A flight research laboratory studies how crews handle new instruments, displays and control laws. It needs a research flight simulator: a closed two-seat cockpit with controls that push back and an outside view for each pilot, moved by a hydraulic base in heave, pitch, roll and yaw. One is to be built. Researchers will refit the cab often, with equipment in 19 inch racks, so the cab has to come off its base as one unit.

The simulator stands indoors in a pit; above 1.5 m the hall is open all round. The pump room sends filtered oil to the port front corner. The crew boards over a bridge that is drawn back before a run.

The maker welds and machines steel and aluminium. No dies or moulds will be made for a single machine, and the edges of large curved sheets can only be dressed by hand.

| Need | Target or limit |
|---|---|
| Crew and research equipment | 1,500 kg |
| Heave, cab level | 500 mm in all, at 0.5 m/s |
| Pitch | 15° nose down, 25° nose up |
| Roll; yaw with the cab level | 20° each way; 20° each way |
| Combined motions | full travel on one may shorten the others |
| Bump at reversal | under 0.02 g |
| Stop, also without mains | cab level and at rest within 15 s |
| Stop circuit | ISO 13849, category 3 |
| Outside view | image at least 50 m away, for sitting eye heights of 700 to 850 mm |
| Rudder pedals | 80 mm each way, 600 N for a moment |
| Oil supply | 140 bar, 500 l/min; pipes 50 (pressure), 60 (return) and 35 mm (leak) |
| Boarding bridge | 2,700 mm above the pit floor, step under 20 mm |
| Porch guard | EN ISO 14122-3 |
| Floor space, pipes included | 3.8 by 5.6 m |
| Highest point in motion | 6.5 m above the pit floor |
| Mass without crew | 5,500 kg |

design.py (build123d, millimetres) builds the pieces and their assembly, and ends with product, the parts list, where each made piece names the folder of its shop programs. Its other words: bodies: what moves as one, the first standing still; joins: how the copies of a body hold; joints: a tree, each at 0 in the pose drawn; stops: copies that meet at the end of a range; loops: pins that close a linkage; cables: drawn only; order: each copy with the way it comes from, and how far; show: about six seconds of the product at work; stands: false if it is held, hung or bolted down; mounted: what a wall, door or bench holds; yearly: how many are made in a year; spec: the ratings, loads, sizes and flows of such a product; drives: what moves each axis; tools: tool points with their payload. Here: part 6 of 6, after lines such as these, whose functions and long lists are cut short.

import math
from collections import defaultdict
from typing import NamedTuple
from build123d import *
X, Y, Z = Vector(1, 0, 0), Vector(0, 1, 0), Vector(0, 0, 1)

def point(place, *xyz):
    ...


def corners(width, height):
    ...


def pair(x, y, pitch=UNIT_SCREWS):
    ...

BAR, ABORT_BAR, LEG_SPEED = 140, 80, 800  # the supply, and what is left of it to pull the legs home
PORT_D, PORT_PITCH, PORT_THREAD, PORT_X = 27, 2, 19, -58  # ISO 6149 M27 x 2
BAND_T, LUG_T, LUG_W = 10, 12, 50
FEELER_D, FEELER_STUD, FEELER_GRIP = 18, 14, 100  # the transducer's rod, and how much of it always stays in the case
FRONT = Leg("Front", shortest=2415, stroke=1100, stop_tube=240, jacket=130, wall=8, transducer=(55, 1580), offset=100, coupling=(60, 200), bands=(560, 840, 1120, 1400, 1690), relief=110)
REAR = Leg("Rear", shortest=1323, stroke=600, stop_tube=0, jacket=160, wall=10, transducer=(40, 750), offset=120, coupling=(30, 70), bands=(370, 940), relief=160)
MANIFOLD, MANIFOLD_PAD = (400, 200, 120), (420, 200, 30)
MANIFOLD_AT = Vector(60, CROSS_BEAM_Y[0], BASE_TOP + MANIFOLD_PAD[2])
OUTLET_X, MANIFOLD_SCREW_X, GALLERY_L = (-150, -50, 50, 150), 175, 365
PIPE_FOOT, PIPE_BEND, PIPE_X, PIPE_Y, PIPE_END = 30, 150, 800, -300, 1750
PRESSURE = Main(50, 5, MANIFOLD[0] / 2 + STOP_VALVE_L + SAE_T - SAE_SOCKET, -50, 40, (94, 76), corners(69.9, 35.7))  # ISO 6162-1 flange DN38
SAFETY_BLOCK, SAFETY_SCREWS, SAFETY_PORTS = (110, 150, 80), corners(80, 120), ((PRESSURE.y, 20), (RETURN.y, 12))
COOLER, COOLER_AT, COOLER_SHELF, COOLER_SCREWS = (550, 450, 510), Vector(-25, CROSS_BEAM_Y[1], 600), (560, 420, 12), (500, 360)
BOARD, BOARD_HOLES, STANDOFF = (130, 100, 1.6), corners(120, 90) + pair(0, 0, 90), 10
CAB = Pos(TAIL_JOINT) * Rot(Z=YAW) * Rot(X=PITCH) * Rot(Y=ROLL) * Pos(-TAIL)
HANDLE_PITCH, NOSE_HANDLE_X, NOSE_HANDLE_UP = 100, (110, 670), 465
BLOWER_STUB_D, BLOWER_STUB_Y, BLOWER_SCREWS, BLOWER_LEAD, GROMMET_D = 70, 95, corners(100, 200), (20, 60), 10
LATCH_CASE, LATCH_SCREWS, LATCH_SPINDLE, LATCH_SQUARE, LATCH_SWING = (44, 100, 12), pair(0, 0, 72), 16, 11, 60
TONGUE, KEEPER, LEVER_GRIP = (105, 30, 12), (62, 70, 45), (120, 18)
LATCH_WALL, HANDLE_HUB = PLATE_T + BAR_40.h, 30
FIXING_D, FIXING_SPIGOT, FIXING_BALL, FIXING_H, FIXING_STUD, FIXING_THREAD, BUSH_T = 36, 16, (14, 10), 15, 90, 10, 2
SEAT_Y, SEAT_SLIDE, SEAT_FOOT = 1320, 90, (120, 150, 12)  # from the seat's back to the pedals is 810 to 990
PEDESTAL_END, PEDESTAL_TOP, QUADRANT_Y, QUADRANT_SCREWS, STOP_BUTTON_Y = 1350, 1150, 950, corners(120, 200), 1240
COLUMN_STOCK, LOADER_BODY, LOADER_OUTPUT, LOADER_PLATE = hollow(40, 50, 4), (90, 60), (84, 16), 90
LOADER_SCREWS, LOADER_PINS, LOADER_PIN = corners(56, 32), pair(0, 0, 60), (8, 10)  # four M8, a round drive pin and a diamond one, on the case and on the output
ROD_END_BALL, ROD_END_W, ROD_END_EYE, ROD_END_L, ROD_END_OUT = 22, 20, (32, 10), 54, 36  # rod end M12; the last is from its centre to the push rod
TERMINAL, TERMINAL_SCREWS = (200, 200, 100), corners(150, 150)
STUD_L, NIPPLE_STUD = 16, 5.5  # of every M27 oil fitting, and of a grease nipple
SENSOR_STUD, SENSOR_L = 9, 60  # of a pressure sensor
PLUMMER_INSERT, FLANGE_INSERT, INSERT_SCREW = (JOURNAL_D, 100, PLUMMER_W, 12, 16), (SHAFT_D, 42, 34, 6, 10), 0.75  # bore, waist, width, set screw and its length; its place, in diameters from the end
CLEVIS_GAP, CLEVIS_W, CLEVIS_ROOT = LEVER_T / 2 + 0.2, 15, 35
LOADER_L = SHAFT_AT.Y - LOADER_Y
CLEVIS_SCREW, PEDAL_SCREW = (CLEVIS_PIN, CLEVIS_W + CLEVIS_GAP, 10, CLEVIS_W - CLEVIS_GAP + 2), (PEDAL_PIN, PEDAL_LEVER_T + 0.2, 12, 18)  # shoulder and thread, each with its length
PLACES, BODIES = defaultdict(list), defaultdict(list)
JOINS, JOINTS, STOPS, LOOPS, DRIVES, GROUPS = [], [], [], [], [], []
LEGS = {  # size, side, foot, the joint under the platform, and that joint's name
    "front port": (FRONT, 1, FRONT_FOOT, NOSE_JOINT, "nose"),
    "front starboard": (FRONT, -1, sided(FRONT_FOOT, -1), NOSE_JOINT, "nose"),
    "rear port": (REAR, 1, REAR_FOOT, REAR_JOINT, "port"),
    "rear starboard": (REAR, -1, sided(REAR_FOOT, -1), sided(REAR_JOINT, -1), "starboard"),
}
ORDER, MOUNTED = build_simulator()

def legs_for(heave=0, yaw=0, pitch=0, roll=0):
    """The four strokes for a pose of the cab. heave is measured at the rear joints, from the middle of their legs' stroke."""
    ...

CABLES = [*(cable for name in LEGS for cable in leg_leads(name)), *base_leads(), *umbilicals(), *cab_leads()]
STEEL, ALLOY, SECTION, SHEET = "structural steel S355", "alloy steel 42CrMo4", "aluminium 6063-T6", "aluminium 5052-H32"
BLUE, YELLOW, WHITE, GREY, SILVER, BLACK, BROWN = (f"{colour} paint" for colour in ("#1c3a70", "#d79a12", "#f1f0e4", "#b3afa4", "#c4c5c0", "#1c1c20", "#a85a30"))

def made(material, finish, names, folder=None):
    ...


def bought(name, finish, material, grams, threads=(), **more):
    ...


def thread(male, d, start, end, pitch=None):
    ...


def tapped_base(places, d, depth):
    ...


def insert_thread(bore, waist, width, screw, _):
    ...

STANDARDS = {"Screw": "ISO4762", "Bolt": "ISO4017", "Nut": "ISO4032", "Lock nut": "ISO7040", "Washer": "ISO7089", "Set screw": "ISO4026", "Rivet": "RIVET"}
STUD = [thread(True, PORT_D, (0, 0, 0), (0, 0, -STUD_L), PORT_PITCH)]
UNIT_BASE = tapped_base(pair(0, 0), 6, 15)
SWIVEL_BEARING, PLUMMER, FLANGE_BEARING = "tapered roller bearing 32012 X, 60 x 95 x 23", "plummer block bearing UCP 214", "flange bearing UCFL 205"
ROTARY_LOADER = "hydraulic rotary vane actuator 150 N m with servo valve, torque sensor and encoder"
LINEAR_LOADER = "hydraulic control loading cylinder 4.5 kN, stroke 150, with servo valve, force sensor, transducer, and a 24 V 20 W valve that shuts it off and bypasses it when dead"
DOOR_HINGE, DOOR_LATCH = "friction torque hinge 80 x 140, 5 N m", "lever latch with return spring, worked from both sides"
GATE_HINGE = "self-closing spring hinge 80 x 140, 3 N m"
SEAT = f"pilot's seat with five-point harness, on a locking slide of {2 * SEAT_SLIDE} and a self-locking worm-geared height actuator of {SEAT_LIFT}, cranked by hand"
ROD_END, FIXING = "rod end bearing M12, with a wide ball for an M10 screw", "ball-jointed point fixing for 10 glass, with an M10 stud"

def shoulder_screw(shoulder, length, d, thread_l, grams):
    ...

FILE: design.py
def transducer(leg, grams):
    name = f"linear position transducer 24 V, 0 to 10 V, stroke {leg.stroke}, with a two-contact limit switch and a home switch"
    length = leg.coupling[1]
    return {f"{leg.name} transducer": bought(name, "#bdbcb8 paint", "aluminium", grams),
            f"{leg.name} feeler": bought(name, "stainless steel", "stainless steel", grams // 4, [thread(True, 10, (0, 0, FEELER_STUD), (0, 0, 0))]),
            f"{leg.name} coupling": bought(f"floating coupling M10 with two ball joints, {length} long", BLACK, "steel", 3 * length,
                                           [thread(True, 10, (0, 0, LUG_T + FEELER_STUD), (0, 0, 0)), thread(False, 10, (0, 0, -length), (0, 0, FEELER_STUD + 3 - length))])}


product = {
    "name": "Four-axis hydraulic research flight simulator",
    "yearly": 1,
    # Cut edges and sawn ends that no program breaks are dressed by hand, 0.2 to 0.5, before they are painted
    "pieces": {
        **made(STEEL, BLUE, "Sole plate, Side rail, Cross beam, Bridge strut, Bridge, Beam lid, Fork pad, Trestle leg, Raker, Head plate, Trestle beam, Trestle tie, Trestle brace"),
        **made(STEEL, BLUE, "Manifold pad, Accumulator post, Pipe rest, Cooler post, Cooler shelf, Box bottom, Box top, Manifold"),
        **made("mild steel S235", BLUE, "Box tray, Box cover"),
        **made("mild steel S235", "#2c5c9e paint", "Pressure pipe, Return pipe, Leak pipe"),
        **made(STEEL, BLUE, "Knee, Arm nose, Arm beam, Torque tube, Knee lid, Arm brace, Axle plate, Stub axle"),
        **made(ALLOY, BLUE, "Base fork", "bolted_fork"),
        **made(ALLOY, SILVER, "Leg fork", "bolted_fork"),
        **made(ALLOY, YELLOW, "Swivel fork", "bolted_fork"),
        **made(ALLOY, YELLOW, "Rod fork, Wide rod fork, Spindle"),
        **made(STEEL, YELLOW, "Feeler lug, Guide lug, Swivel housing"),
        **made(ALLOY, "blackened steel", "Cross"),
        **made(STEEL, "blackened steel", "Spindle cap"),
        **made("case-hardening steel 16MnCr5", "blackened steel", "Trunnion, Long trunnion"),
        **made(STEEL, SILVER, "Front cap, Rear cap", "cylinder_cap"),
        **made(STEEL, SILVER, "Front foot flange, Rear foot flange, Front jacket, Rear jacket, Front band, Rear band, Front head ring, Rear head ring, Guide bracket"),
        **made(ALLOY, "steel", "Front liner, Rear liner"),  # quenched and tempered: no relief valve sees the oil that a cushion traps
        **made(STEEL, "steel", "Stop tube"),
        **made(STEEL, "blackened steel", "Gland"),
        **made("hardened shaft steel", "chrome", "Front rod, Rear rod, Guide rod"),
        **made("phosphor bronze", "bronze", "Piston, Rod sleeve"),
        **made(STEEL, YELLOW, "Mid girder, Side post, Side girder, Front girder, Nose girder, Nose post, Quarter girder, Rear girder, Tail girder, Tail post, Tail brace, Girder lid, Corner post"),
        **made(STEEL, YELLOW, "Joint pad, Mount lug, Basket side, Basket floor, Loader lug"),
        **made(SECTION, GREY, "Floor beam, Cab sill, Mount block, Nose beam, Outer strut, Inner strut, Strut bar, Shaft pad, Duct spigot, Door post, Door stop, Floor track, Seat rail, Rudder bearer, Pedal bearer, Gate post, Porch bearer, Porch beam, Stanchion"),
        **made(SECTION, GREY, "Latch post, Gate hinge post, Gate latch post, Guard rail, Toe board, Post lug, Gate hinge stile, Gate latch stile"),
        **made(SECTION, BROWN, "Handrail"),
        **made(SHEET, GREY, "Cab floor, Pedestal, Porch plate, Gate lid, Guard lid, Porch gate, Instrument panel"),
        **made(SECTION, WHITE, "Grab pole, Wall rib, Peg rib, Top rail, Nose rail, Canopy rail, Chord tie, Chord, Truss post, Truss raker, Truss diagonal, Lower counter, Upper counter, Seam strip, Display lug, Door hinge stile, Door latch stile, Door rail"),
        **made(SECTION, WHITE, "Wall cleat, Canopy boss"),
        **made(SHEET, WHITE, "Port wall, Starboard wall, Blister, Blister lid, Bulkhead, Lower nose, Upper nose, Nose top, Truss pad, Peg plate, Blower shelf, Door"),
        **made(SHEET, WHITE, "Rear canopy, Front canopy, Canopy rib, Windscreen, Display side, Display front, Display rear, Display roof"),
        **made("aluminium 6061-T6", WHITE, "Step peg"),
        **made(SHEET, BLACK, "Display base, Hood flange, Hood half, Hood lid, Control wheel"),
        **made(SHEET, "#55554f paint", "Vent grille"),
        **made(SECTION, BLACK, "Mirror beam, Mirror arm, Splitter bar, Splitter ledge, Splitter stop, Splitter strip, Roof rail, Lifting pad, Hood grip"),
        **made(STEEL, BLACK, "Column shaft, Shaft pin, Column lever, Column, Loader plate, Rudder bar, Pedal, Pedal lever, Pedal block, Push rod"),
        **made("FR4", "green", "Servo board"),
        **{name: {"bought": f"{STANDARDS[name.rpartition(' ')[0]]} {name.split()[-1]}"} for name in PLACES if name.rpartition(" ")[0] in STANDARDS and name[-1].isdigit()},
        "Dowel": {"bought": "ISO2338 10x40"},
        "Diamond pin": bought("hardened diamond locating pin, head 10 x 20 on a shank 12 r6 x 20", "steel", "steel", 25),
        "Standoff": {"bought": f"STANDOFF M3x{STANDOFF}"},
        "Cable gland": {"bought": "GLAND M16"},
        "Gland O-ring": {"bought": "ORING 75x3"},
        "Liner O-ring": {"bought": "ORING 79x2.5"},
        "Flange O-ring": {"bought": "ORING 130x3"},
        "Floor anchor": bought("floor anchor M24 with nut and washer", "zinc steel", "steel", 350),
        "Needle bearing": bought("sealed needle roller bearing RNA 4907-2RS, 42 x 55 x 20, with grease groove", "steel", "steel", 120),
        "Grease nipple": bought("grease nipple M6, DIN 71412", "zinc steel", "steel", 3, [thread(True, 6, (0, 0, 0), (0, 0, -NIPPLE_STUD))]),
        "Thrust washer": bought("PTFE-faced bronze thrust washer 42 x 66 x 1.5", "bronze", "bronze", 25),
        "Thrust shim": bought("peelable shim washer 42 x 66, in layers of 0.05, peeled to fit", "steel", "steel", 8),
        "Guide bush": bought("PTFE-lined bronze bush 30 x 34 x 30", "bronze", "bronze", 50),
        "Swivel bearing cup": bought(SWIVEL_BEARING, "steel", "steel", 210),
        "Swivel bearing cone": bought(SWIVEL_BEARING, "steel", "steel", 380),
        "Swivel seal": bought("shaft seal 70 x 95 x 10, NBR", "black rubber", "rubber NBR", 50),
        "Shims": bought("peelable shim washer 22 x 58, peeled to fit", "steel", "steel", 18),
        "Plummer block": bought(PLUMMER, BLUE, "cast iron", 4800),
        "Plummer insert": bought(PLUMMER, "steel", "steel", 2100, insert_thread(*PLUMMER_INSERT)),
        "Flange bearing": bought(FLANGE_BEARING, BLUE, "cast iron", 440),
        "Flange bearing insert": bought(FLANGE_BEARING, "steel", "steel", 200, insert_thread(*FLANGE_INSERT)),
        "Copper washer": bought("copper sealing washer 20 x 30 x 2", "copper", "copper", 7),
        "Check valve": bought("check valve insert 4 x 8, 700 bar", "stainless steel", "stainless steel", 0.7),
        "Rod seal": bought("rod seal 55 x 65, NBR", "black rubber", "rubber NBR", 6),
        "Wiper": bought("wiper seal 55 x 63, NBR", "black rubber", "rubber NBR", 4),
        "Servo valve": bought("two-stage jet-pipe servo valve, 230 l/min, openings 2.6 to 1, 10 mA, ISO 10372 size 06", "#a9aaa8 paint", "aluminium", 3500),
        "Abort valve": bought(f"soft-shifting abort valve 24 V 8 W with settable port reliefs, check valves, reducing valve to {ABORT_BAR} bar, flow regulator and hand lowering, ISO 10372 size 06 sandwich", "#a9aaa8 paint", "steel", 6500),
        "Pressure sensor": bought("pressure sensor 250 bar, 24 V, 0 to 10 V, M10 x 1 with face seal", "stainless steel", "stainless steel", 90, [thread(True, 10, (0, 0, 0), (0, 0, -SENSOR_STUD), 1)]),
        "Hose elbow": bought("hose elbow M27 x 2 with O-ring, for DN19 hose", "zinc steel", "steel", 380, STUD),
        "Hose nipple": bought("hose fitting M27 x 2 with O-ring, for DN19 hose", "zinc steel", "steel", 260, STUD),
        "Drain elbow": bought("drain elbow M10 x 1 with face seal", "zinc steel", "steel", 50, [thread(True, 10, (0, 0, 0), (0, 0, -8), 1)]),
        "Pressure flange": bought("weld flange ISO 6162-1 DN38 with O-ring, for 50 pipe", "#2c5c9e paint", "steel", 950),
        "Return flange": bought("weld flange ISO 6162-1 DN51 with O-ring, for 60 pipe", "#2c5c9e paint", "steel", 1200),
        "Leak collector": bought("leak oil manifold, four hose nipples to a cutting ring union for 35 pipe", "aluminium", "aluminium", 1300, UNIT_BASE),
        "Stop valve": bought("pilot-operated solenoid stop valve 24 V 30 W, 600 l/min, normally shut, soft closing, with a switch on its poppet, ISO 6162-1 DN38 sandwich", BLUE, "steel", 7500),
        "Safety block": bought("accumulator safety block with relief valve, gauge, and normally open throttled dump valve 24 V 20 W", BLUE, "steel", 10500,
                               [thread(False, PORT_D, Z * SAFETY_BLOCK[2], Z * (SAFETY_BLOCK[2] - PORT_THREAD), PORT_PITCH)]),
        "Accumulator": bought("hydraulic bladder accumulator 20 l, 330 bar, with a reducer to M27 x 2", BLUE, "steel", 51000, STUD),
        "Return accumulator": bought("hydraulic bladder accumulator 4 l, 330 bar, with a reducer to M27 x 2", BLUE, "steel", 14000, STUD),
        "Accumulator strap": bought("accumulator clamp 229", "zinc steel", "steel", 1300, UNIT_BASE),
        "Loom gland": bought("flanged cable gland with clamp and bell mouth for an 80 loom, IP66", "black plastic", "PA6", 380),
        "Grommet": bought("rubber grommet for a 10 hole in 2 sheet", "black rubber", "rubber", 1),
        "Cable bush": bought("rubber cable bush 6 x 10 x 50 with a collar", "black rubber", "rubber", 3),
        "Pipe clamp": bought("pipe clamp for 60, 50 and 35 pipe", "black plastic", "PP", 320),
        **transducer(FRONT, 4000),
        **transducer(REAR, 1600),
        "Air conditioner": bought("air conditioner 230 V 900 W", "#b9ae98 paint", "steel", 45000, tapped_base(corners(*COOLER_SCREWS), 12, 24)),
        "Power supply": bought("power supply 230 V to 24 V 10 A, fused", "aluminium", "aluminium", 900, UNIT_BASE),
        "Circuit breaker": bought("two-pole circuit breaker 230 V 16 A with 30 mA residual current trip", "#d8d8d2 plastic", "ABS", 220, UNIT_BASE),
        "Stop relay": bought("two-channel safety relay 24 V 6 A, category 3, with test pulses, monitored manual reset and feedback loop", "#d8b020 plastic", "ABS", 350, UNIT_BASE),
        "Accelerometer": bought("three-axis accelerometer 24 V", "aluminium", "aluminium", 250, UNIT_BASE),
        "Stop button": bought("emergency stop button with two contacts, in its box", "#c0281e plastic", "ABS", 150, UNIT_BASE),
        "Start button": bought("push button with one make contact, in its box", "#2c5c9e plastic", "ABS", 120, UNIT_BASE),
        "Handle": bought("bow handle 100, M5", "#c9c8bd paint", "aluminium", 45, tapped_base(pair(0, 0, HANDLE_PITCH), 5, 11)),
        "Stay": bought("rigging screw with two eyes, 630 long", "#55524a paint", "steel", 1400),
        "Blower": bought("cooling blower 230 V 90 W", WHITE, "aluminium", 4200, tapped_base(BLOWER_SCREWS, 6, 13), inside=BLACK),
        "Hinge post leaf": bought(DOOR_HINGE, "stainless steel", "stainless steel", 150),
        "Hinge door leaf": bought(DOOR_HINGE, "stainless steel", "stainless steel", 110),
        "Spring hinge post leaf": bought(GATE_HINGE, "stainless steel", "stainless steel", 150),
        "Spring hinge gate leaf": bought(GATE_HINGE, "stainless steel", "stainless steel", 110),
        "Latch case": bought(DOOR_LATCH, "stainless steel", "stainless steel", 380, tapped_base(LATCH_SCREWS, 6, LATCH_CASE[2])),
        "Latch lever": bought(DOOR_LATCH, "stainless steel", "stainless steel", 750),
        "Latch handle": bought("lever handle for an 11 square spindle", "aluminium", "aluminium", 150, [thread(False, 6, (0, TONGUE[1] / 2, HANDLE_HUB / 2), (0, LATCH_SQUARE / 2, HANDLE_HUB / 2))]),
        "Latch keeper": bought("latch keeper with two safety contacts", "#d8b020 paint", "aluminium", 550, tapped_base(pair(0, 0), 6, 18)),
        "Picture tube": bought("colour picture tube 17 inch with deflection unit, 230 V 150 W", "#30343a paint", "glass", 20000),
        "Mirror": bought("spherical mirror 620 x 440 x 10, R 1150, with three holes", "chrome", "glass", 7000),
        "Mirror stud": bought(FIXING, "stainless steel", "stainless steel", 60, [thread(True, 10, (0, 0, -FIXING_H), (0, 0, -FIXING_STUD))]),
        "Mirror head": bought(FIXING, "stainless steel", "stainless steel", 70, [thread(False, 8, (0, 0, 0), (0, 0, -FIXING_THREAD))]),
        "Mirror cap": bought("cap M8 for a glass point fixing", BLACK, "stainless steel", 55, [thread(True, 8, (0, 0, 0), (0, 0, 2 - FIXING_THREAD))]),
        "Mirror bush": bought("rubber grommet for a 20 hole in 10 glass, EPDM", "black rubber", "rubber EPDM", 6),
        "Beamsplitter": bought("beamsplitter glass 640 x 590 x 6", "clear", "glass", 5700),
        "Splitter channel": bought("rubber glazing channel with closed ends, for 6 glass 640 long, EPDM", "black rubber", "rubber EPDM", 60),
        "Seat": bought(SEAT, "#39465e paint", "aluminium", 23000),
        "Seat base": bought(SEAT, "#8f9391 paint", "aluminium", 12000),
        "Seat track": bought(SEAT, "aluminium", "aluminium", 3500),
        "Rack": bought("19 inch rack with cockpit interface, sound and deflection units, 230 V 600 W", "#8f9391 paint", "steel", 85000),
        "Instruments": bought("cluster of six flight instruments 24 V", BLACK, "aluminium", 7000),
        "Throttle quadrant": bought("throttle quadrant with four levers and potentiometers", BLACK, "aluminium", 6000, tapped_base(QUADRANT_SCREWS, 6, 15)),
        "Terminal box": bought("terminal box 230 V with bulkhead connector and fuses", "#8f9391 paint", "aluminium", 2500, tapped_base(TERMINAL_SCREWS, 6, 15)),
        "Rotary loader": bought(ROTARY_LOADER, SILVER, "steel", 2900, tapped_base(LOADER_SCREWS, 8, 16)),
        "Rotary loader output": bought(ROTARY_LOADER, "steel", "steel", 750, [thread(False, 8, (x, y, LOADER_BODY[1] + LOADER_OUTPUT[1]), (x, y, LOADER_BODY[1] + 1)) for x, y in LOADER_SCREWS]),
        "Column loader": bought(LINEAR_LOADER, SILVER, "steel", 5000, [thread(False, 10, (-CLEVIS_GAP, 0, 0), (-CLEVIS_W, 0, 0))]),
        "Column loader rod": bought(LINEAR_LOADER, "chrome", "steel", 1300, [thread(False, 10, (-CLEVIS_GAP, 0, LOADER_L), (-CLEVIS_W, 0, LOADER_L))]),
        "Shoulder screw": shoulder_screw(*CLEVIS_SCREW, 42),
        "Pedal screw": shoulder_screw(*PEDAL_SCREW, 80),
        "Pedal bush": bought("PTFE-lined bronze bush 16 x 18 x 20", "bronze", "bronze", 9),
        "Rod end": bought(ROD_END, "zinc steel", "steel", 65, [thread(True, 12, (ROD_END_L, 0, 0), (ROD_END_EYE[0] / 2 + 4, 0, 0))]),
        "Rod end ball": bought(ROD_END, "steel", "steel", 32),
    },
    "bodies": BODIES,
    # The jackets' welds are full butt welds, the others on steel MAG fillets, those on aluminium TIG stitches. Every screw without a lock nut gets thread-locking adhesive,
    # which is listed only for those in the cardans, swivels and rods
    "joins": JOINS,
    "joints": JOINTS,
    "loops": LOOPS,
    "drives": DRIVES,
    "stops": STOPS,
    "tools": [{"on": "Cab floor-1", "at": point(CAB, 0, SEAT_Y, 1100), "payload_kg": 1500}],  # crew and research equipment: 2,270 kg with the cab

    # Oil: 140 bar, 500 l/min from the pump room, which has the filter and main relief valve, by the pressure pipe (6.6 m/s), stop valve and manifold;
    #   two DN19 hoses to each leg's valves; back by the return pipe (4 m/s). One leg at 0.8 m/s takes 185 l/min; all four together heave at 0.6 m/s.
    #   Each gland drains without pressure to the leak pipe. Two more hoses feed the column loader's block, which reduces the pressure for the wheel and rudder loaders.
    # Abort valves: their reliefs, always in, hold the piston side to 110 bar in front and 160 behind, and each rod side to 160; check valves refill the other side.
    #   When dead, each cuts off its servo valve within 0.2 s, feeds the rod side from the accumulator through a check valve and a reducing valve (80 bar, a pull of 12 kN),
    #   and lets the piston side out through a flow regulator at 0.1 m/s. A rear leg then carries 50 kN and a front one 30, against 37 and 11 in the worst pose with full payload.
    #   The dump valve empties the accumulator within two minutes of a stop; the gauge shows it.
    # 230 V, 16 A from the cabinet, by the circuit breaker, to the supply's terminals; from there 4 A to the air conditioner, and 8 A by the loom to the terminal box and racks.
    # 24 V, 10 A from the power supply: 0.2 A to each servo board, and by the loom 2 A to instruments and sensors. Through the stop relay, 4.3 A in all:
    #   1.3 A to the stop valve, 0.8 A to the dump valve, 0.33 A by each board to its abort valve, and 0.8 A by the loom to the loaders' shut-off valve.
    # Legs: each valve coil (10 mA) is driven by its servo board, which also reads the transducer and the two pressure sensors; one cable goes to the valve's plug, and on to
    #   abort valve, transducer and sensors. The loop gain is 10/s. The command's rate is fed forward, so the leg lags 25 mm at most, and the swing of its force is fed back to damp it.
    # Loaders: the racks drive their valves and read their sensors, by the terminal box, the column loader's block and the hose bundles.
    # Accelerometer and throttle levers: inputs of the racks, by the terminal box.
    # The computer's cable is looped from board to board: it brings the four commands, and takes back each leg's position and home switch.
    # Stop chain, ISO 13849 category 3: two channels, each through its own contact of the buttons on pedestal, porch and servo box, of door and gate, of the legs' upper limit
    #   switches, of the computer's watchdog, and through one of each board's two force-guided error relays (open wire, or a leg 8% of its stroke off its command).
    #   The stop relay sends each channel its own test pulses, so a short to 24 V or to the other channel trips it, and it locks out if only one channel opens.
    #   When it drops, all its valves and the servo valves' coils go dead, and stay so whatever closes again. It picks up only when the pilot's start button is pressed and let go,
    #   with the key at the operator's desk turned, the four home switches made and the stop valve's switch showing it shut.
    #   Before each start the computer steps every command out of its window and reads back both error relays by their break contacts; if one sticks, its watchdog stays open.
    #   Door and gate stay latched whatever the power does.
    "cables": CABLES,
    "order": ORDER,
    "show": [
        {"move": {**legs_for(-200), "column loader": 0}, "seconds": 1.2},
        {"move": {**legs_for(200, pitch=-13), "column loader": -60}, "seconds": 1.3},
        {"move": {**legs_for(50, 19, -3, -15), "column loader": 0, "captain's wheel": -45, "co-pilot's wheel": -45, "captain's rudder": 20, "co-pilot's rudder": 20}, "seconds": 1.4},
        {"move": {**legs_for(100, pitch=9), "column loader": 50, "captain's wheel": 0, "co-pilot's wheel": 0, "captain's rudder": 0, "co-pilot's rudder": 0}, "seconds": 1.2},
        {"move": {**{f"{name} leg": 0 for name in LEGS}, "column loader": 0}, "seconds": 1.4},
    ],
    "stands": False,
    "mounted": MOUNTED,
    "spec": {
        "grams": 4800000,
        "volts": 230,
        "loads": [*({"in": copy, "bar": BAR} for copy in ("Front liner-1", "Front jacket-1", "Rear jacket-1", "Pressure pipe-1")), {"in": "Rear liner-1", "bar": REAR.relief}],
        "flows": [{"of": "oil", "bar": BAR, "in": (PIPE_END - 10, PIPE_Y + PRESSURE.y, MANIFOLD_AT.Z + PRESSURE.z), "out": MANIFOLD_AT + (OUTLET_X[0], -MANIFOLD[1] / 2 - 50, PRESSURE.z), "bore": 16}],
    },
}
